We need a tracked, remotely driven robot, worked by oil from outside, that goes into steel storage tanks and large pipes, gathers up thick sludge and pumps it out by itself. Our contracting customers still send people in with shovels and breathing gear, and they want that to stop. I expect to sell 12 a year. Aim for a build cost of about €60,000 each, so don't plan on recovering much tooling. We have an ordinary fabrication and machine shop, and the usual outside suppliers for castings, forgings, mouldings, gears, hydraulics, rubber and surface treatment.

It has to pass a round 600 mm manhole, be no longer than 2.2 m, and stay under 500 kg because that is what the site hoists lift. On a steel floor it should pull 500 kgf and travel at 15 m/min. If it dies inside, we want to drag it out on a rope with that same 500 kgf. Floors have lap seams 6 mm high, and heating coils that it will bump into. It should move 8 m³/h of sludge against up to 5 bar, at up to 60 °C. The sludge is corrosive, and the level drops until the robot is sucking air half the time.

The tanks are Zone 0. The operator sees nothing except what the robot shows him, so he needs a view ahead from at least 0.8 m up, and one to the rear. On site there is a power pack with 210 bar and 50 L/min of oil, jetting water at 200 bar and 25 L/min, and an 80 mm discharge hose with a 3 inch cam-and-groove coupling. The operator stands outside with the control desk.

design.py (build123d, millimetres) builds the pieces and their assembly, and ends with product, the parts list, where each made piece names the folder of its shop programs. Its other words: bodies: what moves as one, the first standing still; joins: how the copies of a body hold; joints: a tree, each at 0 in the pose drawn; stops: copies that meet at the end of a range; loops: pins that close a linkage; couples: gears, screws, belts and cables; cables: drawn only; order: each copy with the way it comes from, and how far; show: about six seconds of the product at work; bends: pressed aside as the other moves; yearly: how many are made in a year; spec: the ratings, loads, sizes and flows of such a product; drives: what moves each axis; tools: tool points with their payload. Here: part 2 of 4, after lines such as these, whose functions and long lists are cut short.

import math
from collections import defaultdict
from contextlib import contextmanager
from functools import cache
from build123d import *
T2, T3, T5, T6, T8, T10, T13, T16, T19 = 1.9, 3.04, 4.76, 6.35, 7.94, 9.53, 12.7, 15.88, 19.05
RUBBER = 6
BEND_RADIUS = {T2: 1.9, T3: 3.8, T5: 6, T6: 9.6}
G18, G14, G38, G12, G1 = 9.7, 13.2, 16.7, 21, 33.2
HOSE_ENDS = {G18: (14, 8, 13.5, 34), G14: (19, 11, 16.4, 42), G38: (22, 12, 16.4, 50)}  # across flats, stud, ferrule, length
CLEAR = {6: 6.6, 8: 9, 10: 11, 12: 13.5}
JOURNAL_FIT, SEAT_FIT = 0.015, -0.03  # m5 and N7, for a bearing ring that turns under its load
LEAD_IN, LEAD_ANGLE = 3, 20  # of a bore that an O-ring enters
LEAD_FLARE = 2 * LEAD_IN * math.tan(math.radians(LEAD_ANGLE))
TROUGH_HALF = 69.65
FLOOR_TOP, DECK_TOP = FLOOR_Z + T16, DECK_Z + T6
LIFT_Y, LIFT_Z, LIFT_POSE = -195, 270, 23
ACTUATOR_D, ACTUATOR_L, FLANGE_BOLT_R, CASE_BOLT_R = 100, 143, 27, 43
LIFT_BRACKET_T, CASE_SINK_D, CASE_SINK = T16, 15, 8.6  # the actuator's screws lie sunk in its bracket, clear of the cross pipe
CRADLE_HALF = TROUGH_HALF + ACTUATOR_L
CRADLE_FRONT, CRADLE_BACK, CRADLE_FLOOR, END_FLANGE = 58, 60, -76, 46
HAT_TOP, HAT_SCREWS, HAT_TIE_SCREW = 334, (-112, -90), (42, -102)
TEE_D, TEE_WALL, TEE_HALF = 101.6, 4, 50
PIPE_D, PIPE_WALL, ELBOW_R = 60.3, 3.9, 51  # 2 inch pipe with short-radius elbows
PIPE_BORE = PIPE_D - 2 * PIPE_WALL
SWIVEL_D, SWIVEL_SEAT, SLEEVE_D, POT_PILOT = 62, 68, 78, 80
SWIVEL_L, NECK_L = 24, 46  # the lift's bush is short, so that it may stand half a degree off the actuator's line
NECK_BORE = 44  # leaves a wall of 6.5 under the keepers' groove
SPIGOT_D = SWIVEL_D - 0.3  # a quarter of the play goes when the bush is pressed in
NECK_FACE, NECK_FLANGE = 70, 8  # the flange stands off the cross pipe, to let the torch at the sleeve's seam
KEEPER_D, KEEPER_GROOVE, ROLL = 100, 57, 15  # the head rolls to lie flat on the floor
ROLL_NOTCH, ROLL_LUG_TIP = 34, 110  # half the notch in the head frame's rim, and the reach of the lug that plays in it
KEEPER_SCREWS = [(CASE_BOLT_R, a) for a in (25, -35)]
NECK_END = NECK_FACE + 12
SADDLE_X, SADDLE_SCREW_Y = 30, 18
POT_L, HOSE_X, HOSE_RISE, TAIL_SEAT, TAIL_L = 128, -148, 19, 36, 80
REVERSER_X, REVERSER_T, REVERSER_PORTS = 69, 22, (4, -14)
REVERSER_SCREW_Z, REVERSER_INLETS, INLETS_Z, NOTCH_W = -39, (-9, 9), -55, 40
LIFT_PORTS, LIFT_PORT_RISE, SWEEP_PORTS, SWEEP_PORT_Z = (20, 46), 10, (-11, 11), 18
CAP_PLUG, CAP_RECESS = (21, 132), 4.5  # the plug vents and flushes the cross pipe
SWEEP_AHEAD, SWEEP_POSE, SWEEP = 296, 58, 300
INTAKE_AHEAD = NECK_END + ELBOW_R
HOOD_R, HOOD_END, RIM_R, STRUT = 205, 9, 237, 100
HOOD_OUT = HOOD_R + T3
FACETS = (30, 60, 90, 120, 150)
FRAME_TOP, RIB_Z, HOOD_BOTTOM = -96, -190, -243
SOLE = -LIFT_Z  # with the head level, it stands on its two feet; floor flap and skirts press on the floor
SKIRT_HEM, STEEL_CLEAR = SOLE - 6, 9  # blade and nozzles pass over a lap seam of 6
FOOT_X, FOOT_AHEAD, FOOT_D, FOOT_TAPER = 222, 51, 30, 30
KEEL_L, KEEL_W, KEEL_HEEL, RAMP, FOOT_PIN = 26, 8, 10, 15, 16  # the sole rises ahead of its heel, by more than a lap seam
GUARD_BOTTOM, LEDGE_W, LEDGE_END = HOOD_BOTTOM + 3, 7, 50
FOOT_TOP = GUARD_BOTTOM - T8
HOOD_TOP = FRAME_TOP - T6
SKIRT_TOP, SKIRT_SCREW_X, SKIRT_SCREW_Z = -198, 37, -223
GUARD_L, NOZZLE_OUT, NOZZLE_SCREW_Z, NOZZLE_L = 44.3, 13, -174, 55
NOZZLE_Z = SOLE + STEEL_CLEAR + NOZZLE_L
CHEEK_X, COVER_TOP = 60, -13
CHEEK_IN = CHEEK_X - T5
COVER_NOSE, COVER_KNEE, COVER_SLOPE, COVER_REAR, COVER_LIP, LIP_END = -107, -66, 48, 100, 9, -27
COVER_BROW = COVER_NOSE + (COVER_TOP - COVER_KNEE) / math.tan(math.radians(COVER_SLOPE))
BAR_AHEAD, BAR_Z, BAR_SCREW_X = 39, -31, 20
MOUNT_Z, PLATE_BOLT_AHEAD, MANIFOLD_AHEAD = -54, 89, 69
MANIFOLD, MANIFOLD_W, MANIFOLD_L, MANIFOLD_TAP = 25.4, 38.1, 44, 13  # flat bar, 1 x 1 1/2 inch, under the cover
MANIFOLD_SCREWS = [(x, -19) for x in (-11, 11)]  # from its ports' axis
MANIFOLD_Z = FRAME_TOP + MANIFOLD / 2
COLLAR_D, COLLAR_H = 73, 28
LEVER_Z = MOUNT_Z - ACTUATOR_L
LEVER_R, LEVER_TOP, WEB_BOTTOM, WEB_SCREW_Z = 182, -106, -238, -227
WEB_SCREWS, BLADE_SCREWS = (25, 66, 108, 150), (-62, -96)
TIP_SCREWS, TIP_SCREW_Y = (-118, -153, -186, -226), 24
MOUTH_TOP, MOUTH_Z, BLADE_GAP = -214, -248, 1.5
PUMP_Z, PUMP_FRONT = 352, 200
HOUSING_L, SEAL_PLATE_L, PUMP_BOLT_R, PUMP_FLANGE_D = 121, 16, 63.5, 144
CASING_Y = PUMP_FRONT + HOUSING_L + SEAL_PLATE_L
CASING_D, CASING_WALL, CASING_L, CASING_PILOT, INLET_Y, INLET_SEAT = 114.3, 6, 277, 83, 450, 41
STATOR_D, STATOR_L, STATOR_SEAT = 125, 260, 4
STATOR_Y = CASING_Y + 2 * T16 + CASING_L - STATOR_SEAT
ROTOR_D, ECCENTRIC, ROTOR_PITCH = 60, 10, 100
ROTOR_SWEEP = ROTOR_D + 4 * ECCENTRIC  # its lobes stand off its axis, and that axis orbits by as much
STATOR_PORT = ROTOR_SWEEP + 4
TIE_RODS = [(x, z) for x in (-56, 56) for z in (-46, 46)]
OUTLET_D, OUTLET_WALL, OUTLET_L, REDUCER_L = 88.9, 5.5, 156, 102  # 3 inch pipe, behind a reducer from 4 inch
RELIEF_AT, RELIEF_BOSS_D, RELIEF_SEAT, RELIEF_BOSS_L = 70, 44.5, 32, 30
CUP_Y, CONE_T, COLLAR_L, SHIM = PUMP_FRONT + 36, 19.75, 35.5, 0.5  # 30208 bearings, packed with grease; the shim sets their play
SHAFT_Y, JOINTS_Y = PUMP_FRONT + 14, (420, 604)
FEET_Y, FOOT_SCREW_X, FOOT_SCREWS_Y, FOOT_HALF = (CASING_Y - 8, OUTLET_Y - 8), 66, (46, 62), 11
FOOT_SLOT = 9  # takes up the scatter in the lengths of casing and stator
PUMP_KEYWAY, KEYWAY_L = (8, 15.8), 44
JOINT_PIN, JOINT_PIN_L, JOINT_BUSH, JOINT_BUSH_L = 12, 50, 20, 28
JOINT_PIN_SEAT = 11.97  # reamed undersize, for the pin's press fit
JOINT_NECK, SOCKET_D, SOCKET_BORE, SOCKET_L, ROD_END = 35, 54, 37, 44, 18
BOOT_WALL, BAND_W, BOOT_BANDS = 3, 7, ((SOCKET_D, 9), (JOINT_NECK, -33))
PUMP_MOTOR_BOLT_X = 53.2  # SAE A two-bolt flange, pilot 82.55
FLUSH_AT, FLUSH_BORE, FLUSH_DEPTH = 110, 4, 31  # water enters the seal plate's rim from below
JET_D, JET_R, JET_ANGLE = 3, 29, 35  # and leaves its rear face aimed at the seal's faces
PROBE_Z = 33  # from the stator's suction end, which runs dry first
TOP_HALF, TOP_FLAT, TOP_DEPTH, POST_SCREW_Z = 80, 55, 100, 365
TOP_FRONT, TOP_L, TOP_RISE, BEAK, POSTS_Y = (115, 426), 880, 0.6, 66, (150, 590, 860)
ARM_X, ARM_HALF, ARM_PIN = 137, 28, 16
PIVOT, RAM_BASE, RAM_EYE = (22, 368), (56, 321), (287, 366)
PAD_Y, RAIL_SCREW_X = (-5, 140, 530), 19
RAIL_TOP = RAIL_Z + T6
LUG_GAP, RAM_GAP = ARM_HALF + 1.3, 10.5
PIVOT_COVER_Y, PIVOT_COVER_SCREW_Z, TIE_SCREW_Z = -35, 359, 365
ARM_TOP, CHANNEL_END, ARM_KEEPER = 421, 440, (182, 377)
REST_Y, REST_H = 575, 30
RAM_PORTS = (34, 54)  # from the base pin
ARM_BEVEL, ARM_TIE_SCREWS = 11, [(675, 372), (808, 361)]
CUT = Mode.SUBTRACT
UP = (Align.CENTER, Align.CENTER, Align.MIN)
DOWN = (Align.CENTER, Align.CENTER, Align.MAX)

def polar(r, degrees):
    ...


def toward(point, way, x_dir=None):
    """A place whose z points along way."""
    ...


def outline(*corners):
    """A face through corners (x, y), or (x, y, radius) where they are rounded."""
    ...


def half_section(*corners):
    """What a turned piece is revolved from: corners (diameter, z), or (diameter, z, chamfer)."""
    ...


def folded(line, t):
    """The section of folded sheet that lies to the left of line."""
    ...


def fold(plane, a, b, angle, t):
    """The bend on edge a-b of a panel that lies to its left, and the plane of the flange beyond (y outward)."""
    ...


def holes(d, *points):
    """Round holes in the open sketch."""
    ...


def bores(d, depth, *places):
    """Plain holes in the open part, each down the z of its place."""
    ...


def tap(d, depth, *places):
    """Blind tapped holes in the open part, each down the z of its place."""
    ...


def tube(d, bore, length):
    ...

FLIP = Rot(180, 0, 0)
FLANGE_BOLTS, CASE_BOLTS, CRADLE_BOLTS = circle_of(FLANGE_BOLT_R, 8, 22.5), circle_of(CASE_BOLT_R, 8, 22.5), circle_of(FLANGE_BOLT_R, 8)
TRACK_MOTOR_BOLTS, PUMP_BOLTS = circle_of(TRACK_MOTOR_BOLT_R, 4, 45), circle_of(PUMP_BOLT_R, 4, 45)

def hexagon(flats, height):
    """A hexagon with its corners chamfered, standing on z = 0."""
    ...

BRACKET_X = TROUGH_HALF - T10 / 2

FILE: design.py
def make_cross_member():
    with BuildPart() as part:
        extrude(Plane.YZ.offset(-105) * folded([(-38, 305), (-72, HAT_TOP), (-131, HAT_TOP), (-138, 298)], T3), 290)
        with BuildSketch(Plane.XY.offset(HAT_TOP)):
            with Locations(*[(s * BRACKET_X, y) for y in HAT_SCREWS for s in (1, -1)], HAT_TIE_SCREW):
                Circle(CLEAR[6] / 2)
        extrude(amount=-T3, mode=CUT)
        with BuildSketch(Plane((0, -138, 298), x_dir=(1, 0, 0), z_dir=(0, -36, 7))):
            for s, t in ((1, LIFT_BRACKET_T), (-1, T10)):
                with Locations((s * (TROUGH_HALF - t / 2), 0)):
                    Rectangle(t + 3, 55)  # over the lift brackets
        extrude(amount=-T3, mode=CUT)
    return part.part


def make_swivel_pot(seat=SWIVEL_SEAT):
    """The fixed half of the lift axis's sludge swivel; its pilot passes through its bracket, and its outlet faces +x."""
    outlet, floor = toward((ACTUATOR_D / 2, 0, -HOSE_X - TROUGH_HALF), (1, 0, 0)), SWIVEL_L - T10
    with BuildPart() as part:
        revolve(half_section((seat, -T10, 1 + (SWIVEL_SEAT - seat) / 2), (POT_PILOT, -T10, 1), (POT_PILOT, 0), (ACTUATOR_D, 0, 1), (ACTUATOR_D, POT_L, 6), (0, POT_L),
                             (0, POT_L - 19), (SWIVEL_D + 1, POT_L - 19), (SWIVEL_D + 1, floor), (seat, floor)), Axis.Z)
        bores(PIPE_BORE, 40, outlet)
        bores(PIPE_D + 0.3, ACTUATOR_D / 2 - TAIL_SEAT, outlet)
    return part.part


def make_swivel_bush(length=SWIVEL_L):
    with BuildPart() as part:
        revolve(half_section((SWIVEL_D, LEAD_IN), (SWIVEL_D + LEAD_FLARE, 0), (SWIVEL_SEAT + 0.09, 0), (SWIVEL_SEAT + 0.09, length, 1), (SWIVEL_D, length)), Axis.Z)
    return part.part


def make_neck_bush():
    return make_swivel_bush(NECK_L)


def make_hose_tail():
    ribs = [c for z in (46, 62) for c in ((PIPE_D, z), (PIPE_D - 2, z), (PIPE_D - 2, z + 6), (PIPE_D, z + 6))]
    with BuildPart() as part:
        revolve(half_section((PIPE_BORE, 0), (PIPE_D, 0), *ribs, (PIPE_D, TAIL_L, 1.5), (PIPE_BORE, TAIL_L)), Axis.Z)
    return part.part


O_RINGS = (7, 16)  # from the spigot's tip


def spigot_tip(bore, tip):
    """The corners of a swivel's spigot that runs up from z = tip, with the grooves for two O-rings 57 x 3."""
    d = SPIGOT_D
    return [(bore, tip), (d, tip, 1.5), *[c for z in O_RINGS for c in ((d, tip + z - 2), (57.2, tip + z - 2), (57.2, tip + z + 2), (d, tip + z + 2))]]


def make_cross_pipe():
    with BuildPart() as part:
        with Locations((0, 0, -TEE_HALF)):
            add(tube(TEE_D, TEE_D - 2 * TEE_WALL, 2 * TEE_HALF))
        bores(SLEEVE_D + 0.3, TEE_D / 2, toward((TEE_D / 2, 0, 0), (1, 0, 0)))
    return part.part


def make_pipe_cap():
    with BuildPart() as part:
        Cylinder(TEE_D / 2 - TEE_WALL - 0.15, T6, align=DOWN)
        bores(G14, T6, Pos(*polar(*CAP_PLUG)))
    return part.part


PIPE_SPIGOT_TIP = TEE_HALF - TROUGH_HALF + T10 - SWIVEL_L + 0.5


def make_pipe_spigot():
    plug = TEE_D - 2 * TEE_WALL - 0.3
    with BuildPart() as part:
        revolve(half_section(*spigot_tip(PIPE_BORE, PIPE_SPIGOT_TIP), (SPIGOT_D, 0), (plug, 0), (plug, 9, 0.5), (PIPE_BORE, 9, 2)), Axis.Z)
    return part.part


def keeper_screws(side):
    return [(side * x, y) for x, y in (polar(*at) for at in KEEPER_SCREWS)]


def make_neck_sleeve(seat=SWIVEL_SEAT):
    """Its face lies on z = 0."""
    with BuildPart() as part:
        revolve(half_section((seat, 0, 1 + (SWIVEL_SEAT - seat) / 2), (KEEPER_D, 0, 0.5), (KEEPER_D, -NECK_FLANGE, 3), (SLEEVE_D, -NECK_FLANGE), (SLEEVE_D, -NECK_L - 3, 0.5), (SWIVEL_D + 1, -NECK_L - 3),
                             (SWIVEL_D + 1, -NECK_L), (seat, -NECK_L)), Axis.Z)
        bores(6, NECK_FLANGE, *[Pos(x, y) for s in (1, -1) for x, y in keeper_screws(s)])
    return part.part


def make_roll_lug():
    """Welded under the neck sleeve's flange. At either end of the roll, a side of the head frame's notch lies flat on its flank."""
    lean = math.radians(ROLL)
    root, tip = ((ROLL_NOTCH - reach * math.sin(lean)) / math.cos(lean) for reach in (40, ROLL_LUG_TIP))
    with BuildPart() as part:
        with BuildSketch(Plane.XZ):
            add(outline((root, -40), (-root, -40), (-tip, -ROLL_LUG_TIP, 3), (tip, -ROLL_LUG_TIP, 3)))
            holes(KEEPER_D, (0, 0))
        extrude(amount=T8)
    return part.part


def make_pipe_saddle():
    with BuildPart() as part:
        with BuildSketch(Plane.YZ):
            add(outline((-32, CRADLE_FLOOR + T5), (32, CRADLE_FLOOR + T5), (32, -42), (-32, -42)))
            holes(TEE_D, (0, 0))
        extrude(amount=T16 / 2, both=True)
        tap(8, 13, *[Pos(0, y, CRADLE_FLOOR + T5) * FLIP for y in (-SADDLE_SCREW_Y, SADDLE_SCREW_Y)])
    return part.part


def make_keeper():
    """Half a thrust ring."""
    with BuildPart() as part:
        with BuildSketch():
            Circle(KEEPER_D / 2)
            holes(KEEPER_GROOVE + 0.6, (0, 0))
            with Locations((1, 0)):
                Rectangle(KEEPER_D, KEEPER_D, align=(Align.MIN, Align.CENTER), mode=Mode.INTERSECT)
            holes(CLEAR[6], *keeper_screws(1))
        extrude(amount=T5 / 2, both=True)
    return part.part


END_SPAN = (BEND_RADIUS[T5] + T5 + 1 - CRADLE_FRONT, CRADLE_BACK - BEND_RADIUS[T5] - T5 - 1)  # of the ends' flanges, which lie flush in the floor


def make_cradle():
    rim, horn = -38, 19
    notch = 2 * (rim - INLETS_Z + 9)
    with BuildPart() as part:
        extrude(Plane.YZ * folded([(-CRADLE_FRONT, horn), (-CRADLE_FRONT, CRADLE_FLOOR), (CRADLE_BACK, CRADLE_FLOOR), (CRADLE_BACK, -47)], T5), CRADLE_HALF, both=True)
        edge = [(30, -44, 6), (38, rim, 4), (180, rim, 32), (187, 8), (199, horn), (199, horn + 5)]
        with BuildSketch(Plane.XZ.offset(CRADLE_FRONT)):
            add(outline(*edge, *[(-x, *rest) for x, *rest in reversed(edge)]))
            with Locations((REVERSER_X, rim), (-REVERSER_X, rim)):
                RectangleRounded(NOTCH_W + 0.4, notch, 3)  # for the valve's pad and hose ends, and for the water hose
        extrude(amount=-T5, mode=CUT)
        with BuildSketch(Plane.XZ.offset(-CRADLE_BACK)):
            with Locations((REVERSER_X - 14, rim), (14 - REVERSER_X, rim)):
                RectangleRounded(NOTCH_W, notch, 3)  # the hoses come in here
        extrude(amount=T5, mode=CUT)
        with BuildSketch(Plane.XY.offset(CRADLE_FLOOR)):
            with Locations(*[(x, y) for x in (-SADDLE_X, SADDLE_X) for y in (-SADDLE_SCREW_Y, SADDLE_SCREW_Y)]):
                Circle(CLEAR[8] / 2)
            with Locations(*[(x, 28) for x in (-130, -58, 58, 130)]):
                Circle(11)  # drains
            with Locations(*[(s * (CRADLE_HALF + T6), sum(END_SPAN) / 2) for s in (1, -1)]):
                Rectangle(2 * END_FLANGE + 0.4, END_SPAN[1] - END_SPAN[0] + 0.4)
        extrude(amount=T5, mode=CUT)
    return part.part


def make_cradle_end(side=1):
    bend, plane = BEND_RADIUS[T6] + T6, Plane.YZ.offset(-T6 / 2)
    low, half = CRADLE_FLOOR + bend, (END_SPAN[1] - END_SPAN[0]) / 2
    with BuildPart() as part:
        with BuildSketch(plane):
            add(outline((-CRADLE_FRONT, 19), (-CRADLE_FRONT, low + 2), *[(y, low) for y in END_SPAN], (CRADLE_BACK, low + 2), (CRADLE_BACK, 19, 3)))
            Circle(42)
            if side > 0:
                holes(16, (0, 0))
                holes(CLEAR[8], *CRADLE_BOLTS)
        extrude(amount=T6)
        bent, flange = fold(plane, *[(y, low) for y in END_SPAN], -90 * side, T6)
        add(bent)
        extrude(flange * outline((-half, 0), (half, 0), (half, END_FLANGE - bend), (-half, END_FLANGE - bend)), T6)
    return part.part


def make_guard_end():
    # The cradle turns on the actuator and the swivel alone, so its right end only guards the pot
    return make_cradle_end(side=-1)


def make_valve_pad():
    with BuildPart() as part:
        with BuildSketch(Plane.XZ):
            RectangleRounded(NOTCH_W, 13, 1)  # it bridges the notch behind the reversing valve
            holes(6, (-8, 0), (8, 0))
        extrude(amount=-T10)
    return part.part


REVERSER_INLET_PLACES = [toward((x, 0, INLETS_Z), (0, 1, 0), (0, 0, 1)) for x in REVERSER_INLETS]
REVERSER_OUT = REVERSER_T + HOSE_ENDS[G18][3]


def make_reversing_valve():
    """With the crimped fittings of the two hoses that lead to the sweep actuator."""
    with BuildPart() as part:
        with Locations((0, -REVERSER_T / 2, -25)):
            Box(34, REVERSER_T, 80)
        chamfer(part.edges().filter_by(Axis.Y), 2)
        bores(CLEAR[6], REVERSER_T, *[toward((x, -REVERSER_T, REVERSER_SCREW_Z), (0, -1, 0)) for x in (-8, 8)])
        bores(G18, 10, *REVERSER_INLET_PLACES)
        flats, _, ferrule, length = HOSE_ENDS[G18]
        with Locations(*[toward((0, -REVERSER_T, z), (0, -1, 0), (1, 0, 0)) for z in REVERSER_PORTS]):
            add(hexagon(flats + 1, 9))
            Cylinder(ferrule / 2, length, align=UP)
    return part.part


# ---------------------------------------------------------------- head, from the sweep axis at the neck's height


def hood_line(r):
    """The hood's plan at r from the sweep axis: sides of a twelve-cornered figure, from its left front end round the back."""
    x, y, _ = Vector(r, HOOD_END).rotate(Axis.Z, -30)
    return [(x, y), *[polar(r / math.cos(math.radians(15)), a) for a in range(-15, 200, 30)], (-x, y)]


def facet(angle, r, z=0):
    """On a facet of the hood: x along it, y up, z outward."""
    return toward((*polar(r, angle), z), (*polar(1, angle), 0), (*polar(1, angle + 90), 0))


INTAKE_Y = SWEEP_AHEAD - INTAKE_AHEAD
GUARDS = [Rot(0, 0, 90 - 120 * s) * Pos(HOOD_OUT, s * (HOOD_END + GUARD_L / 2), NOZZLE_SCREW_Z) for s in (1, -1)]


def make_neck_spigot():
    """The sleeve's face lies on z = 0."""
    d, end = SPIGOT_D, NECK_END - NECK_FACE
    with BuildPart() as part:
        revolve(half_section(*spigot_tip(NECK_BORE, 0.5 - NECK_L), (d, -0.25), (KEEPER_GROOVE, -0.25), (KEEPER_GROOVE, T5 + 0.25), (d, T5 + 0.25), (d, end, 0.8),
                             (PIPE_BORE, end), (NECK_BORE, end - 5)), Axis.Z)
    return part.part


def make_weld_elbow():
    """From the origin along +z, round to +x."""
    with BuildPart() as part:
        with BuildSketch():
            Circle(PIPE_D / 2)
            holes(PIPE_BORE, (0, 0))
        revolve(axis=Axis((ELBOW_R, 0, 0), (0, 1, 0)), revolution_arc=90)
    return part.part


def make_down_pipe():
    return tube(PIPE_D, PIPE_BORE, -ELBOW_R - MOUTH_TOP)


def make_pipe_collar():
    return tube(COLLAR_D, PIPE_D + 0.3, COLLAR_H)


def make_foot_blank():
    pin, sole = T8 - 0.5, SOLE - FOOT_TOP
    with BuildPart() as part:
        revolve(half_section((0, pin), (FOOT_PIN, pin, 0.5), (FOOT_PIN, 0), (FOOT_D, 0, 1), (FOOT_D, sole), (0, sole)), Axis.Z)
    return part.part


def make_head_foot():
    """Two of them set the head's height and roll. Each tapers to a short skid, whose ramp lifts the head over a lap seam with 1.2 kN of drag at a friction of 0.5."""
    sole, toe = SOLE - FOOT_TOP, -FOOT_D / 2 - 1
    flare = 2 * (T8 - sole) * math.tan(math.radians(FOOT_TAPER))
    with BuildPart() as part:
        with BuildSketch(-Plane.XY.offset(T8)):
            SlotOverall(KEEL_L + flare, KEEL_W + flare, rotation=90)
        extrude(amount=T8 - sole, taper=FOOT_TAPER)
        add(make_foot_blank(), mode=Mode.INTERSECT)
        extrude(Plane.YZ * outline((KEEL_HEEL, sole), (toe, sole), (toe, sole + (KEEL_HEEL - toe) * math.tan(math.radians(RAMP)))), FOOT_D / 2, both=True, mode=CUT)
    return part.part


def make_foot_plate():
    """A ledge along the hood's lower edge. It ends under the nozzle guard's rear flange, which is the foot's gusset."""
    wall, flange, edge = HOOD_OUT + 0.1, HOOD_END + GUARD_L - T3 + 0.3, FOOT_X + FOOT_D / 2
    under_guard = [tuple(Vector(r, flange).rotate(Axis.Z, -30))[:2] for r in (wall, RIM_R - 3)]
    with BuildPart() as part:
        with BuildSketch():
            add(outline((wall, LEDGE_END), hood_line(wall)[1], *under_guard, (edge, -FOOT_AHEAD - 12, 10), (edge, 10 - FOOT_AHEAD, 12),
                        (wall + LEDGE_W, FOOT_D - FOOT_AHEAD, 12), (wall + LEDGE_W, LEDGE_END, 3)))
            holes(FOOT_PIN + 0.3, (FOOT_X, -FOOT_AHEAD))
        extrude(amount=T8 / 2, both=True)
    return part.part


def make_intake_mouth():
    """Narrower than the pipe, so that what enters also passes."""
    length = MOUTH_TOP - MOUTH_Z
    with BuildPart() as part:
        revolve(half_section((PIPE_BORE, 0), (PIPE_D, 0), (PIPE_D, -14), (45, -length), (40, -length), (40, 6 - length), (PIPE_BORE, -10)), Axis.Z)
    return part.part


def make_head_frame():
    rim, inside = hood_line(RIM_R), hood_line(HOOD_R - 12)
    window = [(CHEEK_X + 8, -56), (inside[1][0] - 4, -56), *inside[2:4], (CHEEK_X + 8, 175)]
    with BuildPart() as part:
        with BuildSketch():
            add(outline((186, -STRUT, 6), *[(x, y, 4) for x, y in rim], (-186, -STRUT, 6)))
            for s in (1, -1):
                add(outline(*[(s * x, y, 12) for x, y in window]), mode=CUT)
            holes(ACTUATOR_D + 2, (0, 0))
            holes(PIPE_D + 0.4, (0, INTAKE_Y))
            holes(23, *[tuple((guard * Pos(NOZZLE_OUT, 0)).position)[:2] for guard in GUARDS])
            holes(6, *[(x, y - MANIFOLD_AHEAD) for x, y in MANIFOLD_SCREWS])
            with Locations(*[(s * (MANIFOLD_L / 2 + 11), -MANIFOLD_AHEAD) for s in (1, -1)]):
                RectangleRounded(26, 37, 3, mode=CUT)  # a spanner's jaws swing through here, under the manifold's hose ends
            with Locations((0, RIM_R)):
                RectangleRounded(2 * ROLL_NOTCH, 2 * (RIM_R - SWEEP_AHEAD + NECK_FACE + 2), 1.5, mode=CUT)
        extrude(amount=T6)
    return part.part


def make_hood_wall():
    with BuildPart() as part:
        extrude(Plane.XY.offset(HOOD_BOTTOM) * folded(hood_line(HOOD_OUT), T3), HOOD_TOP - HOOD_BOTTOM)
        bores(CLEAR[6], T3, *[facet(a, HOOD_OUT, SKIRT_SCREW_Z) * Pos(x, 0) for a in FACETS for x in (-SKIRT_SCREW_X, SKIRT_SCREW_X)])
    return part.part


def make_hood_rib():
    outside, inside = hood_line(RIM_R)[1:-1], hood_line(HOOD_OUT + 0.1)[1:-1]
    with BuildPart() as part:
        extrude(outline(*[(x, y, 4) for x, y in outside], *reversed(inside)), T5)
    return part.part


def make_nozzle_guard():
    """Its open side lies on x = 0, against the hood; z = 0 is the axis of the block's screws."""
    depth, half = RIM_R - HOOD_OUT, GUARD_L / 2
    with BuildPart() as part:
        extrude(Plane.XY.offset(GUARD_BOTTOM - NOZZLE_SCREW_Z) * folded([(0, -half), (depth, -half), (depth, half), (0, half)], T3), HOOD_TOP - GUARD_BOTTOM)
        bores(CLEAR[6], GUARD_L, toward((NOZZLE_OUT, half, 0), (0, 1, 0)))
        bores(11, T3, toward((depth, 0, 0), (1, 0, 0)))
    return part.part


NOZZLE_BLOCK = (19.05, 38.1)  # flat bar, 3/4 x 1 1/2 inch
WATER_BORE = 6.5
BLOCK_TOP = HOOD_TOP - 3 - NOZZLE_SCREW_Z


def make_nozzle_block():
    """It leads the water down through its guard, which is welded on with the block in it as a gauge."""
    bottom = NOZZLE_Z - NOZZLE_SCREW_Z
    with BuildPart() as part:
        with BuildSketch(Plane.XY.offset(bottom)):
            Rectangle(*NOZZLE_BLOCK)
            holes(WATER_BORE, (0, 0))
        extrude(amount=BLOCK_TOP - bottom)
        tap(G14, 14, Pos(0, 0, BLOCK_TOP), Pos(0, 0, bottom) * FLIP)
        tap(6, 9.5, *[toward((0, s * NOZZLE_BLOCK[1] / 2, 0), (0, s, 0)) for s in (1, -1)])
    return part.part


def make_nozzle():
    # The jet is aimed by a ball inside its cap
    with BuildPart() as part:
        revolve(half_section((6, -11), (G14, -11, 1), (G14, 0), (25, 0, 1), (25, 40), (14, NOZZLE_L), (2, NOZZLE_L), (2, 48), (6, 44)), Axis.Z)
    return part.part


ELBOW_UP, ELBOW_OUT = 24, 64


def make_hose_elbow():
    """Screwed in along -z, with the hose's crimped ferrule along +x."""
    with BuildPart() as part:
        revolve(half_section((0, -11), (G14, -11, 1), (G14, 0), (18, 0), (18, ELBOW_UP + 9, 3), (0, ELBOW_UP + 9)), Axis.Z)
        with Locations((0, 0, 10)):
            add(hexagon(19, 7))
        with Locations(toward((0, 0, ELBOW_UP), (1, 0, 0), (0, 1, 0))):
            Cylinder(6, 30, align=UP)
            with Locations((0, 0, 22)):
                add(hexagon(17, 12))
                Cylinder(8.2, ELBOW_OUT - 22, align=UP)
        bores(6, ELBOW_UP + 14, Pos(0, 0, ELBOW_UP + 3))
        bores(6, ELBOW_OUT, toward((ELBOW_OUT, 0, ELBOW_UP), (1, 0, 0)))
    return part.part


MANIFOLD_PORTS = [Pos(0, 0, MANIFOLD / 2), *[toward((s * MANIFOLD_L / 2, 0, 0), (s, 0, 0), (0, 1, 0)) for s in (1, -1)]]


def make_water_manifold():
    """Fed from above, it passes the water out at both ends; the three holes meet in its middle."""
    with BuildPart() as part:
        with Locations((0, (MANIFOLD - MANIFOLD_W) / 2, 0)):
            Box(MANIFOLD_L, MANIFOLD_W, MANIFOLD)
        tap(G14, MANIFOLD_TAP, *MANIFOLD_PORTS)
        bores(CLEAR[6], MANIFOLD, *[Pos(x, y, MANIFOLD / 2) for x, y in MANIFOLD_SCREWS])
    return part.part


def make_head_cheek(right=False):
    inset = T2 + 1.2  # clear of the bends of the cover's lips
    nose, top = COVER_NOSE + inset, COVER_TOP - inset
    brow, knee = (inset * math.tan(math.radians(turn / 2)) for turn in (COVER_SLOPE, 90 - COVER_SLOPE))
    with BuildPart() as part:
        with BuildSketch(Plane.YZ):
            add(outline((-STRUT, FRAME_TOP), (190, FRAME_TOP), (190, FRAME_TOP + 10, 3), (76, FRAME_TOP + 14, 8), (62, top, 3),
                        (COVER_BROW + brow, top, 4), (nose, COVER_KNEE - knee, 4), (nose, FRAME_TOP + 3)))
            with Locations((-MANIFOLD_AHEAD, FRAME_TOP)):
                RectangleRounded(23, 2 * (MANIFOLD_Z - FRAME_TOP + 12), 6, mode=CUT)  # for the nozzle's hose
            holes(CLEAR[6], (-BAR_AHEAD, BAR_Z), (-BAR_AHEAD, MOUNT_Z + T13 / 2))
            holes(8, (-PLATE_BOLT_AHEAD, MANIFOLD_Z))
            if right:
                with Locations((0, MOUNT_Z - SWEEP_PORT_Z)):
                    RectangleRounded(48, 24, 8, mode=CUT)  # for the sweep's hose ends
                with Locations((-MANIFOLD_AHEAD, MANIFOLD_Z + MANIFOLD / 2 + ELBOW_UP + 20)):
                    SlotCenterToCenter(40, 19, rotation=90, mode=CUT)  # for the water's elbow
        extrude(amount=T5 / 2, both=True)
    return part.part


def make_right_cheek():
    return make_head_cheek(right=True)


def make_hose_plate():
    """It closes the cheek's notch round the hose."""
    front, rear, top = COVER_NOSE + COVER_LIP + 0.5, -31, -66
    with BuildPart() as part:
        with BuildSketch(Plane.YZ):
            add(outline((front, FRAME_TOP + 1, 2), (rear, FRAME_TOP + 1, 2), (rear, top, 3), (front + 5, top, 2), (front, top - 6, 2)))
            holes(CLEAR[8], (-PLATE_BOLT_AHEAD, MANIFOLD_Z))
            holes(HOSE_ENDS[G14][2] + 1.6, (-MANIFOLD_AHEAD, MANIFOLD_Z))
        extrude(amount=T2 / 2, both=True)
    return part.part


def make_sweep_mount():
    with BuildPart() as part:
        with BuildSketch():
            Rectangle(2 * CHEEK_IN, 112)
            holes(40, (0, 0))
            holes(CLEAR[8], *CASE_BOLTS)
        extrude(amount=T13)
        tap(6, 12, *[toward((s * CHEEK_IN, -BAR_AHEAD, T13 / 2), (s, 0, 0)) for s in (1, -1)])
    return part.part


def make_cover_bar():
    """It bridges the sweep actuator's screws, and carries the cover."""
    top, leg, arch = COVER_TOP - T2, BAR_Z - 8, BAR_SCREW_X + 9
    side = [(arch, BAR_Z, 3), (arch, leg, 1), (CHEEK_IN, leg), (CHEEK_IN, top)]
    with BuildPart() as part:
        extrude(Plane.XZ * outline(*side, *[(-x, *rest) for x, *rest in reversed(side)]), T16 / 2, both=True)
        tap(6, 12, *[toward((s * CHEEK_IN, 0, BAR_Z), (s, 0, 0)) for s in (1, -1)])
        bores(8, top - BAR_Z, Pos(-BAR_SCREW_X, 0, top), Pos(BAR_SCREW_X, 0, top))
    return part.part


def make_head_cover():
    """It lies over the cheeks, with a lip on each side of its nose, its slope and the front of its top."""
    bend, relief, top = BEND_RADIUS[T2] + T2, 1.5, Plane.XY.offset(COVER_TOP - T2)
    x, depth = CHEEK_X + 0.3 - BEND_RADIUS[T2], COVER_LIP - bend
    brow, knee = (math.tan(math.radians(turn / 2)) for turn in (COVER_SLOPE, 90 - COVER_SLOPE))
    front = COVER_BROW + bend * brow
    slope_l = (COVER_TOP - COVER_KNEE) / math.sin(math.radians(COVER_SLOPE)) - bend * (brow + knee)
    nose_l = COVER_KNEE - FRAME_TOP - 1 - bend * knee

    def lip(panel, s, start, end, mitres):
        bent, side = fold(panel, *[(s * x, start + relief), (s * x, end - relief)][::s], -90, T2)
        half, (near, far) = s * ((end - start) / 2 - relief), (s * depth * mitre for mitre in mitres)
        add(bent)
        extrude(side * outline((half, 0), (-half, 0), (far - half, depth), (half - near, depth)), T2)

    with BuildPart() as part:
        extrude(top * outline((-x, front), (x, front), (x, COVER_REAR, 3), (-x, COVER_REAR, 3)), T2)
        bent, slope = fold(top, (-x, front), (x, front), -COVER_SLOPE, T2)
        add(bent)
        extrude(slope * outline((-x, 0), (x, 0), (x, slope_l), (-x, slope_l)), T2)
        bent, nose = fold(slope, (x, slope_l), (-x, slope_l), COVER_SLOPE - 90, T2)
        add(bent)
        extrude(nose * outline((-x, 0), (x, 0), (x, nose_l), (-x, nose_l)), T2)
        for s in (1, -1):
            lip(top, s, front, LIP_END, (brow, 0))
            lip(nose, s, 0, nose_l, (knee, 0))
        lip(slope, -1, 0, slope_l, (brow, knee))
        elbow = slope.to_local_coords(Vector(0, -MANIFOLD_AHEAD, FRAME_TOP + MANIFOLD + ELBOW_UP)).Y
        lip(slope, 1, 0, elbow - 8, (brow, 0))  # the right one is parted for the water's elbow
        lip(slope, 1, elbow + 8, slope_l, (0, knee))
        bores(CLEAR[8], T2, *[Pos(s * BAR_SCREW_X, -BAR_AHEAD, COVER_TOP) for s in (1, -1)])
    return part.part


def make_skirt():
    """About its screws' line."""
    with BuildPart() as part:
        with BuildSketch():
            add(outline((-54, SKIRT_TOP - SKIRT_SCREW_Z), (-54, SKIRT_HEM - SKIRT_SCREW_Z), (54, SKIRT_HEM - SKIRT_SCREW_Z), (54, SKIRT_TOP - SKIRT_SCREW_Z)))
            holes(CLEAR[6], (-SKIRT_SCREW_X, 0), (SKIRT_SCREW_X, 0))
        extrude(amount=RUBBER)
    return part.part


def make_skirt_clamp():
    with BuildPart() as part:
        extrude(Plane.YZ * folded([(-17, 22), (-17, 0), (17, 0), (17, 22)], T2), 50, both=True)
        bores(CLEAR[6], T2, Pos(-SKIRT_SCREW_X, 0, T2), Pos(SKIRT_SCREW_X, 0, T2))
    return part.part


# ---------------------------------------------------------------- sweep lever: x runs out along it


PADDLE_ROOT = ACTUATOR_D / 2 + 6


def make_lever_hub():
    slot = T5 / 2 + 0.25
    with BuildPart() as part:
        with BuildSketch():
            Circle(44)
            add(outline((-106, -15, 5), (0, -32), (169, -12, 3), (169, 12, 3), (0, 32), (-106, 15, 5)))
            add(outline((PADDLE_ROOT, -slot), (170, -slot), (170, slot), (PADDLE_ROOT, slot)), mode=CUT)
            holes(CLEAR[8], *FLANGE_BOLTS, *[(x, 0) for x in BLADE_SCREWS])
        extrude(amount=-T10)
    return part.part


def make_lever_paddle():
    bend, under = LEVER_R - BEND_RADIUS[T5] - T5, LEVER_Z - T10
    plane = Plane.XZ.offset(-T5 / 2)
    with BuildPart() as part:
        with BuildSketch(plane):
            add(outline((bend, WEB_BOTTOM), (bend, LEVER_TOP), (PADDLE_ROOT, LEVER_TOP, 8), (PADDLE_ROOT, under), (40, under), (36, under - 10, 3),
                        (-24, under - 10, 3), (-24, WEB_BOTTOM, 4)))
            holes(CLEAR[6], *[(x, WEB_SCREW_Z) for x in WEB_SCREWS])
        extrude(amount=T5)
        bent, tip = fold(plane, (bend, WEB_BOTTOM), (bend, LEVER_TOP), -90, T5)
        add(bent)
        half, start = (LEVER_TOP - WEB_BOTTOM) / 2, T5 / 2 + BEND_RADIUS[T5]
        with BuildSketch(tip):
            add(outline((-half, 0), (half, 0), (half, 28, 4), (-half, 28, 4)))
            holes(CLEAR[6], *[(LEVER_TOP - half - z, TIP_SCREW_Y - start) for z in TIP_SCREWS])
        extrude(amount=T5)
    return part.part


def web_piece(corners, thick, screws=WEB_SCREWS):
    with BuildPart() as part:
        with BuildSketch(Plane.XZ):
            add(outline(*corners))
            holes(CLEAR[6], *[(x, WEB_SCREW_Z) for x in screws])
        extrude(amount=-thick)
    return part.part


def tip_piece(left, right, top, bottom, thick, radius=1):
    with BuildPart() as part:
        with BuildSketch(Plane.YZ):
            add(outline((left, bottom, radius), (right, bottom, radius), (right, top, radius), (left, top, radius)))
            holes(CLEAR[6], *[(TIP_SCREW_Y, z) for z in TIP_SCREWS])
        extrude(amount=thick)
    return part.part


def make_floor_flap():
    return web_piece([(-22, SOLE - 7), (88, SOLE - 7), (88, SOLE - 2), (170, SOLE - 2), (170, -216), (-22, -216)], RUBBER)


def make_floor_strip():
    return web_piece([(12, -236, 3), (96, -236, 3), (96, -216, 3), (12, -216, 3)], T3, WEB_SCREWS[:2])


def make_floor_lip():
    near, far = 97, 166
    with BuildPart() as part:
        extrude(Plane.YZ.offset(near) * folded([(0, -216), (0, -243), (11, -243)], T2), far - near)
        bores(CLEAR[6], T2, *[toward((x, T2, WEB_SCREW_Z), (0, 1, 0)) for x in WEB_SCREWS[2:]])
    return part.part


BLADE_TOP = LEVER_Z - T10 - T2

def make_clearing_blade():
    """Its finger passes under the intake's mouth, and bears the actuator's whole torque if a stone jams it."""
    finger, low, tip = MOUTH_Z - BLADE_GAP, SOLE + STEEL_CLEAR, -INTAKE_Y - 26
    with BuildPart() as part:
        with BuildSketch(Plane.XZ):
            add(outline((-48, BLADE_TOP), (-106, BLADE_TOP), (-133, finger, 8), (tip, finger, 2), (tip, low, 2), (-110, low, 20), (-48, WEB_BOTTOM, 6)))
        extrude(amount=T16 / 2, both=True)
        tap(8, 16, *[Pos(x, 0, BLADE_TOP) for x in BLADE_SCREWS])
    return part.part


def make_blade_shim():
    with BuildPart() as part:
        with BuildSketch():
            add(outline((-48, -10, 2), (-48, 10, 2), (-106, 10, 2), (-106, -10, 2)))  # its gauge is picked to give the blade its gap
            holes(CLEAR[8], *[(x, 0) for x in BLADE_SCREWS])
        extrude(amount=T2)
    return part.part


def make_inner_tip_flap():
    return tip_piece(-14, 42, LEVER_TOP + 1, SOLE + 8, RUBBER)


def make_outer_tip_flap():
    """Its long edge rubs along the hood's sides."""
    return tip_piece(-28, 69, LEVER_TOP - 2, SOLE + 14, RUBBER)


def make_tip_strip():
    return tip_piece(TIP_SCREW_Y - 12, TIP_SCREW_Y + 12, LEVER_TOP - 2, WEB_BOTTOM, T3, 3)


# ---------------------------------------------------------------- screw pump: z runs aft along its axis, y down


SEAL_SEAT_Z, SEAL_SEAT_L, SEAL_HEAD_L = SEAL_PLATE_L + 2, 10, 32.5
SEAL_HEAD_Y = PUMP_FRONT + HOUSING_L + SEAL_SEAT_Z + SEAL_SEAT_L
PUMP_MOTOR_BOLTS = [(-PUMP_MOTOR_BOLT_X, 0), (PUMP_MOTOR_BOLT_X, 0)]
PUMP_MOTOR_PORTS = [(-18, -55), (18, -55), (0, -100)]
FLUSH_PORT = Rot(0, 0, FLUSH_AT) * toward((PUMP_FLANGE_D / 2, 0, SEAL_PLATE_L / 2), (1, 0, 0), (0, 0, 1))
JET = Rot(0, 0, FLUSH_AT) * Pos(JET_R, 0, SEAL_SEAT_Z + SEAL_SEAT_L) * Rot(0, -JET_ANGLE, 0)
JET_L = (SEAL_SEAT_Z + SEAL_SEAT_L - SEAL_PLATE_L / 2) / math.cos(math.radians(JET_ANGLE))
PROBE_PORT = toward((0, STATOR_D / 2, PROBE_Z), (0, 1, 0), (0, 0, -1))
TEE_UP, TEE_OUT, PROBE_UP, PROBE_OUT = 28, 52, 22, 20


def make_pump_motor_case():
    with BuildPart() as part:
        revolve(half_section((0, -130), (86, -130, 3), (86, -120), (84, -120), (84, -118), (86, -118), (86, 0), (82.5, 0), (82.5, 7, 1), (28.1, 7), (28.1, -30), (44.1, -30), (44.1, -50), (0, -50)), Axis.Z)
        with BuildSketch():
            add(outline((-74, 0, 13), (0, -52, 44), (74, 0, 13), (0, 52, 44)))
            with Locations(*PUMP_MOTOR_BOLTS):
                Circle(13)
            holes(CLEAR[12], *PUMP_MOTOR_BOLTS)
            holes(28.1, (0, 0))
        extrude(amount=-14)
        with Locations((0, 38, -72)):
            Box(62, 16, 80)  # port face
        bores(G12, 12, *[toward((x, 46, z), (0, 1, 0)) for x, z in PUMP_MOTOR_PORTS[:2]])
        bores(G14, 12, toward((0, 46, PUMP_MOTOR_PORTS[2][1]), (0, 1, 0)))
        with BuildSketch(Plane.XY.offset(-130)):
            RectangleRounded(87, 76, 9)  # end cover
        extrude(amount=10)
        with Locations(*[Pos(x, y, -130) * FLIP for x in (-35, 35) for y in (-28, 28)]):
            add(hexagon(13, 6))
    return part.part


def make_pump_motor_shaft():
    with BuildPart() as part:
        revolve(half_section((0, -49.9), (44, -49.9), (44, -30.1), (28, -30.1), (28, 10), (25, 10), (25, 55, 1), (0, 55)), Axis.Z)
        with BuildSketch(Plane.YZ.offset(8.5)):
            with Locations((0, 34)):
                SlotOverall(32, 8, rotation=90)
        extrude(amount=7, mode=CUT)
    return part.part


def make_pump_housing():
    rear, seat = HOUSING_L - 14, 80 + SEAT_FIT
    with BuildPart() as part:
        revolve(half_section((82.6, 0, 0.5), (134, 0, 1), (134, 30), (102, 30), (102, rear), (PUMP_FLANGE_D, rear), (PUMP_FLANGE_D, HOUSING_L, 0.5), (seat, HOUSING_L, 1),
                             (seat, CUP_Y - PUMP_FRONT), (70, CUP_Y - PUMP_FRONT), (70, 8), (82.6, 8)), Axis.Z)
        tap(12, 19, *[Pos(x, y) * FLIP for x, y in PUMP_MOTOR_BOLTS])
        bores(CLEAR[8], 14, *[Pos(x, y, HOUSING_L) for x, y in PUMP_BOLTS])
    return part.part


def joint_head(pin, way):
    """The corners of a pin joint's head, from its neck to its tip; it is relieved where the rod's socket rocks over it."""
    return [(d, pin + way * z) for d, z in ((JOINT_NECK, -20), (32, -20), (32, -12), (JOINT_NECK, -12), (JOINT_NECK, 12), (32, 17), (0, 17))]


def joint_hole(pin):
    """The seat of a joint's bush, across the open part."""
    bores(JOINT_BUSH, JOINT_NECK + 2, toward((0, JOINT_NECK / 2 + 1, pin), (0, 1, 0)))


def make_joint_bush():
    """Its slot has flat flanks, which bear along the pin, and opens toward both ends along x, so that the rod rocks by 3 degrees."""
    half, slot = JOINT_BUSH_L / 2, JOINT_PIN + 0.06
    with BuildPart() as part:
        for z, longer in ((-half, 2), (0, 0.1), (half, 2)):
            with BuildSketch(Plane.XY.offset(z)):
                SlotCenterToCenter(longer, slot)
        waist = loft(ruled=True, mode=Mode.PRIVATE)
        revolve(half_section((0, -half), (JOINT_BUSH + 0.04, -half, 0.5), (JOINT_BUSH + 0.04, half, 0.5), (0, half)), Axis.Z)
        add(waist, mode=CUT)
    return part.part


def make_pump_shaft():
    groove = SEAL_HEAD_Y + SEAL_HEAD_L - SHAFT_Y
    collar = CUP_Y + CONE_T - SHAFT_Y
    seat, pin, d = collar + COLLAR_L, JOINTS_Y[0] - SHAFT_Y, 40 + JOURNAL_FIT
    with BuildPart() as part:
        revolve(half_section((25, 0, 0.5), (d, 0, 1), (d, collar), (50, collar), (50, seat), (d, seat), (d, seat + 19, 0.5), (35, seat + 19),
                             (35, groove), (33, groove), (33, groove + 1.6), (35, groove + 1.6), *joint_head(pin, 1),
                             (0, KEYWAY_L + 5), (33, KEYWAY_L + 5), (33, KEYWAY_L), (25, KEYWAY_L)), Axis.Z)
        with BuildSketch():
            Rectangle(*PUMP_KEYWAY[::-1], align=(Align.MIN, Align.CENTER))
        extrude(amount=KEYWAY_L, mode=CUT)
        joint_hole(pin)
    return part.part


def make_seal_plate():
    """Its front spigot holds the rear bearing; the rear one carries an O-ring 78 x 3 and the mechanical seal's seat."""
    front, pilot, end = CUP_Y + 2 * CONE_T + COLLAR_L + SHIM - PUMP_FRONT - HOUSING_L, CASING_PILOT - 0.1, SEAL_PLATE_L + 12
    with BuildPart() as part:
        revolve(half_section((52, front, 0.5), (79.9, front, 1), (79.9, 0), (PUMP_FLANGE_D, 0, 0.5), (PUMP_FLANGE_D, SEAL_PLATE_L, 0.5), (pilot, SEAL_PLATE_L),
                             (pilot, end - 8), (78.2, end - 8), (78.2, end - 4), (pilot, end - 4), (pilot, end, 1), (49.95, end, 0.5), (49.95, SEAL_SEAT_Z),
                             (37, SEAL_SEAT_Z), (37, 0), (52, 0)), Axis.Z)
        bores(CLEAR[8], SEAL_PLATE_L, *[Pos(x, y, SEAL_PLATE_L) for x, y in PUMP_BOLTS])
        tap(G18, 10, FLUSH_PORT)
        revolve(FLUSH_PORT * half_section((0, 0), (FLUSH_BORE, 0), (FLUSH_BORE, -FLUSH_DEPTH), (0, -FLUSH_DEPTH - 0.3 * FLUSH_BORE)), Axis(FLUSH_PORT), mode=CUT)
        bores(JET_D, JET_L + JET_D, JET * Pos(0, 0, JET_D))
    return part.part


def make_flush_tee():
    """Screwed in along -z; the water's hose runs through it along x."""
    # Its branch holds a strainer, a check valve and a restrictor of 0.6, which passes 2 L/min at 200 bar; they are not drawn
    with BuildPart() as part:
        revolve(half_section((0, -8), (G18, -8, 0.8), (G18, 0), (13, 0), (13, TEE_UP - 11), (18, TEE_UP - 9), (18, TEE_UP + 10, 2), (0, TEE_UP + 10)), Axis.Z)
        add(hexagon(14, 7))
        with Locations(*[toward((0, 0, TEE_UP), (s, 0, 0), (0, 1, 0)) for s in (1, -1)]):
            Cylinder(6, 20, align=UP)
            with Locations((0, 0, 14)):
                add(hexagon(17, 12))
                Cylinder(8.2, TEE_OUT - 14, align=UP)
        bores(6, 2 * TEE_OUT, toward((TEE_OUT, 0, TEE_UP), (1, 0, 0)))
    return part.part


def make_stator_probe():
    """Screwed in along -z, with its tip in the stator's rubber; its gland faces +x."""
    with BuildPart() as part:
        revolve(half_section((0, -10.5), (5, -10.5, 0.5), (5, -6), (G18, -6, 0.8), (G18, 0), (13, 0), (13, PROBE_UP + 8, 2), (0, PROBE_UP + 8)), Axis.Z)
        add(hexagon(14, 7))
        with Locations(toward((0, 0, PROBE_UP), (1, 0, 0))):
            Cylinder(5, PROBE_OUT, align=UP)
    return part.part


def make_seal_seat():
    return tube(50, 36, SEAL_SEAT_L)


def make_seal_head():
    """Its bellows grip the shaft, and a circlip holds its spring at the standard's length of 42.5 with the seat."""
    with BuildPart() as part:
        revolve(half_section((34.95, 0), (45, 0), (45, 4), (49, 4), (49, 9), (43, 10), (43, 12), (49, 13), (49, 15), (43, 16), (43, 18), (49, 19), (49, SEAL_HEAD_L), (34.95, SEAL_HEAD_L)), Axis.Z)
    return part.part


def make_coupling_rod():
    length, d, bore, depth = JOINTS_Y[1] - JOINTS_Y[0], SOCKET_D, SOCKET_BORE, ROD_END + 20
    a, b = -ROD_END, length + ROD_END
    with BuildPart() as part:
        revolve(half_section((bore, a, 1), (d, a, 1), (d, a + SOCKET_L), (40, a + SOCKET_L), (40, b - SOCKET_L), (d, b - SOCKET_L), (d, b, 1), (bore, b, 1),
                             (bore, b - depth), (0, b - depth), (0, a + depth), (bore, a + depth)), Axis.Z)
        bores(JOINT_PIN_SEAT, d, *[toward((0, d / 2, z), (0, 1, 0)) for z in (0, length)])
    return part.part


def make_joint_boot():
    """It covers the pin's ends, bridges from the socket to the neck, and holds the joint's grease; the pin lies on z = 0."""
    (big, top), (small, bottom) = BOOT_BANDS
    top, bottom, mouth, wall = top + BAND_W + 1, bottom - 1, -ROD_END - 2, 2 * BOOT_WALL
    with BuildPart() as part:
        revolve(half_section((small - 0.6, bottom), (small + wall, bottom), (small + wall, mouth - 4.5), (big + wall, mouth - 2.5, 2), (big + wall, top),
                             (big - 0.6, top), (big - 0.6, mouth), (small - 0.6, mouth - 2)), Axis.Z)
    return part.part


def make_boot_band(seat):
    """Drawn up 0.3 into the boot."""
    bore = seat + 2 * BOOT_WALL - 0.6
    with BuildPart() as part:
        add(tube(bore + 1.4, bore, BAND_W))
        with Locations((bore / 2 + 1, 0, 0)):
            Box(2, 8, BAND_W, align=UP)  # its buckle
    return part.part


def make_pump_rotor():
    """A single-start screw; its pin's axis lies on z = 0."""
    start = STATOR_Y - JOINTS_Y[1] - 2
    with BuildPart() as part:
        for z in range(0, STATOR_L + 1, 10):
            with BuildSketch(Plane.XY.offset(start + z)):
                with Locations(polar(ECCENTRIC, 360 * z / ROTOR_PITCH)):
                    Circle(ROTOR_D / 2)
        loft()
        revolve(half_section((0, start), (JOINT_NECK, start), *joint_head(0, -1)), Axis.Z)
        joint_hole(0)
    return part.part


def make_pump_stator():
    # Its rubber has a two-start cavity of 200 pitch that seals on the rotor, 0.48 L a turn; it is drawn as the room that the rotor sweeps
    with BuildPart() as part:
        add(tube(STATOR_D, ROTOR_SWEEP, STATOR_L))
        bores(G18, 8, PROBE_PORT)
        bores(5, 11, PROBE_PORT)
    return part.part


def pump_flange(bore, bolt_d, bolts, seat=False):
    foot = PUMP_Z - DECK_TOP - T6
    with BuildPart() as part:
        with BuildSketch():
            add(outline((-70, foot), (-70, -52, 6), (-52, -70, 6), (52, -70, 6), (70, -52, 6), (70, foot)))
            Circle(66)
            holes(bore, (0, 0))
            holes(bolt_d, *bolts)
        extrude(amount=T16)
        if seat:
            bores(STATOR_D + 0.2, STATOR_SEAT, seat)
    return part.part


def make_drive_flange():
    """Its bore opens to 85.2 toward the seal plate, whose O-ring is 84.2 across."""
    with BuildPart() as part:
        add(pump_flange(CASING_PILOT, 8, PUMP_BOLTS))
        revolve(half_section((0, 0), (CASING_PILOT + LEAD_FLARE, 0), (CASING_PILOT, LEAD_IN), (0, LEAD_IN)), Axis.Z, mode=CUT)
    return part.part


def make_stator_flange():
    return pump_flange(STATOR_PORT, 12, TIE_RODS, Pos(0, 0, T16))


def make_outlet_flange():
    return pump_flange(STATOR_PORT, CLEAR[12], TIE_RODS, FLIP)


def make_pump_foot():
    with BuildPart() as part:
        with BuildSketch():
            add(outline((FOOT_HALF, 0, 4), (FOOT_HALF, FOOT_SCREWS_Y[1] + 12, 8), (-FOOT_HALF, FOOT_SCREWS_Y[1] + 12, 8), (-FOOT_HALF, 0, 4)))
            with Locations(*[(0, y) for y in FOOT_SCREWS_Y]):
                SlotOverall(FOOT_SLOT, CLEAR[6], rotation=90, mode=CUT)
        extrude(amount=T6)
    return part.part


def make_casing_tube():
    with BuildPart() as part:
        add(tube(CASING_D, CASING_D - 2 * CASING_WALL, CASING_L))
        bores(PIPE_D + 0.3, CASING_D / 2, toward((-CASING_D / 2, 0, INLET_Y - CASING_Y - T16), (-1, 0, 0)))
    return part.part


def make_inlet_pipe():
    return tube(PIPE_D, PIPE_BORE, -HOSE_X - ELBOW_R - INLET_SEAT)


def make_weld_reducer():
    wide, narrow = CASING_D - 2 * CASING_WALL, OUTLET_D - 2 * OUTLET_WALL
    with BuildPart() as part:
        revolve(half_section((wide, 0), (CASING_D, 0), (CASING_D, 22), (OUTLET_D, REDUCER_L - 22), (OUTLET_D, REDUCER_L), (narrow, REDUCER_L), (narrow, REDUCER_L - 22), (wide, 22)), Axis.Z)
    return part.part


def make_outlet_pipe():
    with BuildPart() as part:
        add(tube(OUTLET_D, OUTLET_D - 2 * OUTLET_WALL, OUTLET_L))
        bores(RELIEF_BOSS_D + 0.3, OUTLET_D / 2, toward((-OUTLET_D / 2, 0, RELIEF_AT), (-1, 0, 0)))
    return part.part


def make_relief_boss():
    return tube(RELIEF_BOSS_D, G1, RELIEF_BOSS_L)


def make_relief_valve():
    """Screwed in along -z. When the discharge hose plugs or kinks, it spills the pump's whole flow back into the tank, along +x."""
    with BuildPart() as part:
        revolve(half_section((0, -18), (G1, -18, 1.5), (G1, 0), (40, 0), (40, 14), (54, 16), (54, 58, 3), (36, 58), (36, 104, 3), (0, 104)), Axis.Z)
        add(hexagon(41, 12))
        with Locations(toward((0, 0, 37), (1, 0, 0))):
            Cylinder(19, 38, align=UP)
        bores(26, 34, Pos(0, 0, 16))
        bores(30, 38, toward((38, 0, 37), (1, 0, 0)))
    return part.part


def make_cam_coupling():
    """3 inch cam-and-groove adapter, EN 14420-7, for the 80 mm discharge hose."""
    with BuildPart() as part:
        revolve(half_section((OUTLET_D - 2 * OUTLET_WALL, 0), (OUTLET_D, 0), (OUTLET_D, 10), (106, 12), (106, 22, 2), (91.5, 22), (91.5, 38), (83, 43), (83, 51), (91.5, 56), (91.5, 73, 2),
                             (73, 73), (73, 30)), Axis.Z)
    return part.part


CUFF = 50
HOSE_START = TAIL_SEAT + TAIL_L - CUFF
HOSE_END_Y = INLET_Y - ELBOW_R - TAIL_L + CUFF


def make_suction_hose():
    """From the lift axis up and aft, in the plane x = 0."""
    rise = PUMP_Z - LIFT_Z
    with BuildLine(Plane.YZ) as path:
        FilletPolyline(polar(HOSE_START, HOSE_RISE), (rise / math.tan(math.radians(HOSE_RISE)), rise), (HOSE_END_Y - LIFT_Y, rise), radius=700)
    line = path.wire()
    ribs = round((line.length - 2 * CUFF) / 14) * 2
    rings = [(0, 74), *[(CUFF + k * (line.length - 2 * CUFF) / ribs, 79 if k % 2 else 74) for k in range(ribs + 1)], (line.length, 74)]
    planes = [Plane(line @ (s / line.length), x_dir=(1, 0, 0), z_dir=line % (s / line.length)) for s, _ in rings]
    with BuildPart() as part:
        loft([plane * Face(Wire.make_circle(d / 2)) for plane, (_, d) in zip(planes, rings)], ruled=True)
        sweep(planes[0] * Face(Wire.make_circle(PIPE_D / 2)), line, mode=CUT)
    return part.part


def make_hose_clamp():
    with BuildPart() as part:
        add(tube(75.4, 72.5, 24))
        with Locations(Location((-43.5, 0, 12), (90, 0, 0))):
            Cylinder(7, 36)  # its bolt and trunnions
    return part.part


# ---------------------------------------------------------------- top cover: y runs aft along the top from its front bend


TOP_COVER = Pos(0, *TOP_FRONT) * Rot(TOP_RISE, 0, 0)


def make_top_cover():
    inset = (BEND_RADIUS[T3] + T3) * math.tan(math.radians(22.5))
    x, slope = TOP_FLAT - inset, (TOP_HALF - TOP_FLAT) * math.sqrt(2) - 2 * inset
    drop = TOP_DEPTH - (TOP_HALF - TOP_FLAT) - inset
    top = Plane.XY.offset(-T3)
    with BuildPart() as part:
        with BuildSketch(top):
            add(outline((-x, 2), (2 - x, 0), (x - 2, 0), (x, 2), (x, TOP_L), (-x, TOP_L)))
        extrude(amount=T3)
        for s in (1, -1):
            bent, shoulder = fold(top, *[(s * x, 2), (s * x, TOP_L)][::s], -45, T3)
            add(bent)
            front = s * (TOP_L - 2) / 2
            extrude(shoulder * outline((-front, 0), (front, 0), (front + s * BEAK, slope), (-front, slope)), T3)
            bent, side = fold(shoulder, *[(front + s * BEAK, slope), (-front, slope)][::s], -45, T3)
            add(bent)
            front += s * BEAK / 2
            extrude(side * outline((-front, 0), (front, 0), (front, 14), (front - s * (BEAK + 8), drop, 4), (-front, drop, 4)), T3)
            bores(CLEAR[6], T3, *[TOP_COVER.inverse() * toward((s * TOP_HALF, y, POST_SCREW_Z), (s, 0, 0)) for y in POSTS_Y])
        bent, flap = fold(top, (2 - x, 0), (x - 2, 0), -18, T3)
        add(bent)
        extrude(flap * outline((2 - x, 0), (x - 2, 0), (x + 19, BEAK + 6, 3), (-x - 19, BEAK + 6, 3)), T3)
        with BuildSketch(Plane.YZ.offset(-TOP_HALF)):
            with Locations(tuple((TOP_COVER.inverse() * Pos(0, INLET_Y, PUMP_Z - 30)).position)[1:]):
                SlotCenterToCenter(60, PIPE_D + 10, rotation=90)  # over the pump's inlet
        extrude(amount=T3, mode=CUT)
        bores(2 * (RAM_PORTS[1] + 11), T3, TOP_COVER.inverse() * toward((TOP_HALF, *RAM_BASE), (1, 0, 0)))  # the cylinder's hose ends swing here
    return part.part


# ---------------------------------------------------------------- camera arm: drawn stowed, about its middle plane


def make_arm_rail():
    with BuildPart() as part:
        with BuildSketch():
            add(outline((-49, PIVOT_COVER_Y - 1, 4), (49, PIVOT_COVER_Y - 1, 4), (49, REST_Y + 22, 12), (-49, REST_Y + 22, 12)))
            holes(CLEAR[8], *[(x, y) for x in (-RAIL_SCREW_X, RAIL_SCREW_X) for y in PAD_Y])
            holes(6, (0, REST_Y))
        extrude(amount=T6)
    return part.part


def make_arm_lug():
    front = PIVOT_COVER_Y + T2
    with BuildPart() as part:
        with BuildSketch(Plane.YZ):
            add(outline((front, RAIL_TOP), (18, RAIL_TOP), (PIVOT[0] + 18, 338, 10), (PIVOT[0] + 18, PIVOT[1] + 18, 14), (front, PIVOT[1] + 12, 4)))
            holes(ARM_PIN, PIVOT)
        extrude(amount=T10 / 2, both=True)
        tap(6, 12, toward((0, front, PIVOT_COVER_SCREW_Z), (0, -1, 0)))
    return part.part


def make_ram_lug():
    y, z = RAM_BASE
    with BuildPart() as part:
        with BuildSketch(Plane.YZ):
            add(outline((y - 26, RAIL_TOP), (y + 16, RAIL_TOP), (y + 16, z + 16, 14), (y - 16, z + 16, 14)))
            holes(ARM_PIN, RAM_BASE)
        extrude(amount=T10 / 2, both=True)
    return part.part


def make_lug_bridge():
    with BuildPart() as part:
        with BuildSketch():
            front, rear = PIVOT_COVER_Y + 8, RAM_BASE[0] - 26  # it leads the cylinder's push from the ram lugs to the arm lugs
            add(outline((-LUG_GAP, front), (LUG_GAP, front), (LUG_GAP, rear), (-LUG_GAP, rear)))
            holes(CLEAR[8], (-RAIL_SCREW_X, PAD_Y[0]), (RAIL_SCREW_X, PAD_Y[0]))
        extrude(amount=T13)
    return part.part


PIVOT_COVER_SCREWS = [*[(s * (LUG_GAP + T10 / 2), PIVOT_COVER_SCREW_Z) for s in (1, -1)], (0, TIE_SCREW_Z)]  # the middle one takes the cables' tie


def make_pivot_cover():
    half, rear, top = LUG_GAP + T10 + 9, PIVOT[0] + 20, PIVOT[1] + 14
    start = PIVOT_COVER_Y + 2 * T2 + 3
    with BuildPart() as part:
        extrude(Plane.XY.offset(RAIL_TOP + 1) * folded([(-half, rear), (-half, PIVOT_COVER_Y), (half, PIVOT_COVER_Y), (half, rear)], T2), top - RAIL_TOP - 1)
        extrude(Plane.YZ * outline((18, RAIL_TOP), (rear, RAIL_TOP), (rear, 336)), half, both=True, mode=CUT)
        extrude(Plane.XZ.offset(-PIVOT_COVER_Y) * outline((-26, top + 1), (-23, top - 9, 4), (23, top - 9, 4), (26, top + 1)), -T2, mode=CUT)
        for s in (1, -1):  # a lip along each side
            bent, lip = fold(Plane.YZ.offset(s * (half - T2 / 2) - T2 / 2), (rear, top), (start, top), -40 * s, T2)
            add(bent)
            extrude(lip * outline(((start - rear) / 2, 0), ((rear - start) / 2, 0), ((rear - start) / 2, 8), ((start - rear) / 2, 8)), T2)
        bores(CLEAR[6], T2, *[toward((x, PIVOT_COVER_Y, z), (0, -1, 0)) for x, z in PIVOT_COVER_SCREWS])
    return part.part


ARM_BOSS_D = 28


def arm_flank(top):
    """The side view of the arm's inner half."""
    (y, z), rear, low = PIVOT, CHANNEL_END, 363
    with BuildSketch() as flank:
        add(outline((y, top), (y, z + 30), (y - 20, z + 12, 10), (y - 20, z - 20, 16), (y + 20, z - 20, 12), (y + 34, low, 10), (236, low, 3), (236, 342, 3), (RAM_EYE[0] + 20, 346, 12),
                    (RAM_EYE[0] + 30, low, 6), (412, low, 6), (412, 402, 6), (rear, 402), (rear, top)))
        holes(ARM_BOSS_D + 0.3, PIVOT)
        holes(ARM_PIN, RAM_EYE)
        holes(CLEAR[6], ARM_KEEPER)
        with Locations((84, 375), (132, 375), (232, 379)):
            SlotOverall(16, 4, rotation=90, mode=CUT)  # for cable ties
    return Plane.YZ * flank.sketch


def make_arm_channel():
    # Too deep for the brake as one channel, so its inboard side is the welded arm web
    with BuildPart() as part:
        extrude(Plane.XZ.offset(-CHANNEL_END) * folded([(ARM_HALF, 340), (ARM_HALF, ARM_TOP - ARM_BEVEL), (ARM_HALF - ARM_BEVEL, ARM_TOP), (-ARM_HALF, ARM_TOP)], T3), CHANNEL_END)
        extrude(arm_flank(ARM_TOP), ARM_HALF, both=True, mode=Mode.INTERSECT)
        with BuildSketch(Plane.XY.offset(ARM_TOP)):
            add(outline((-ARM_HALF, 0), (13, 0), (13, PIVOT[0] + 60, 10), (-ARM_HALF, PIVOT[0] + 60)))  # the cables leave here when the arm is up
        extrude(amount=-T3, mode=CUT)
    return part.part


def make_arm_web():
    with BuildPart() as part:
        extrude(arm_flank(ARM_TOP - T3), T3 / 2, both=True)
    return part.part
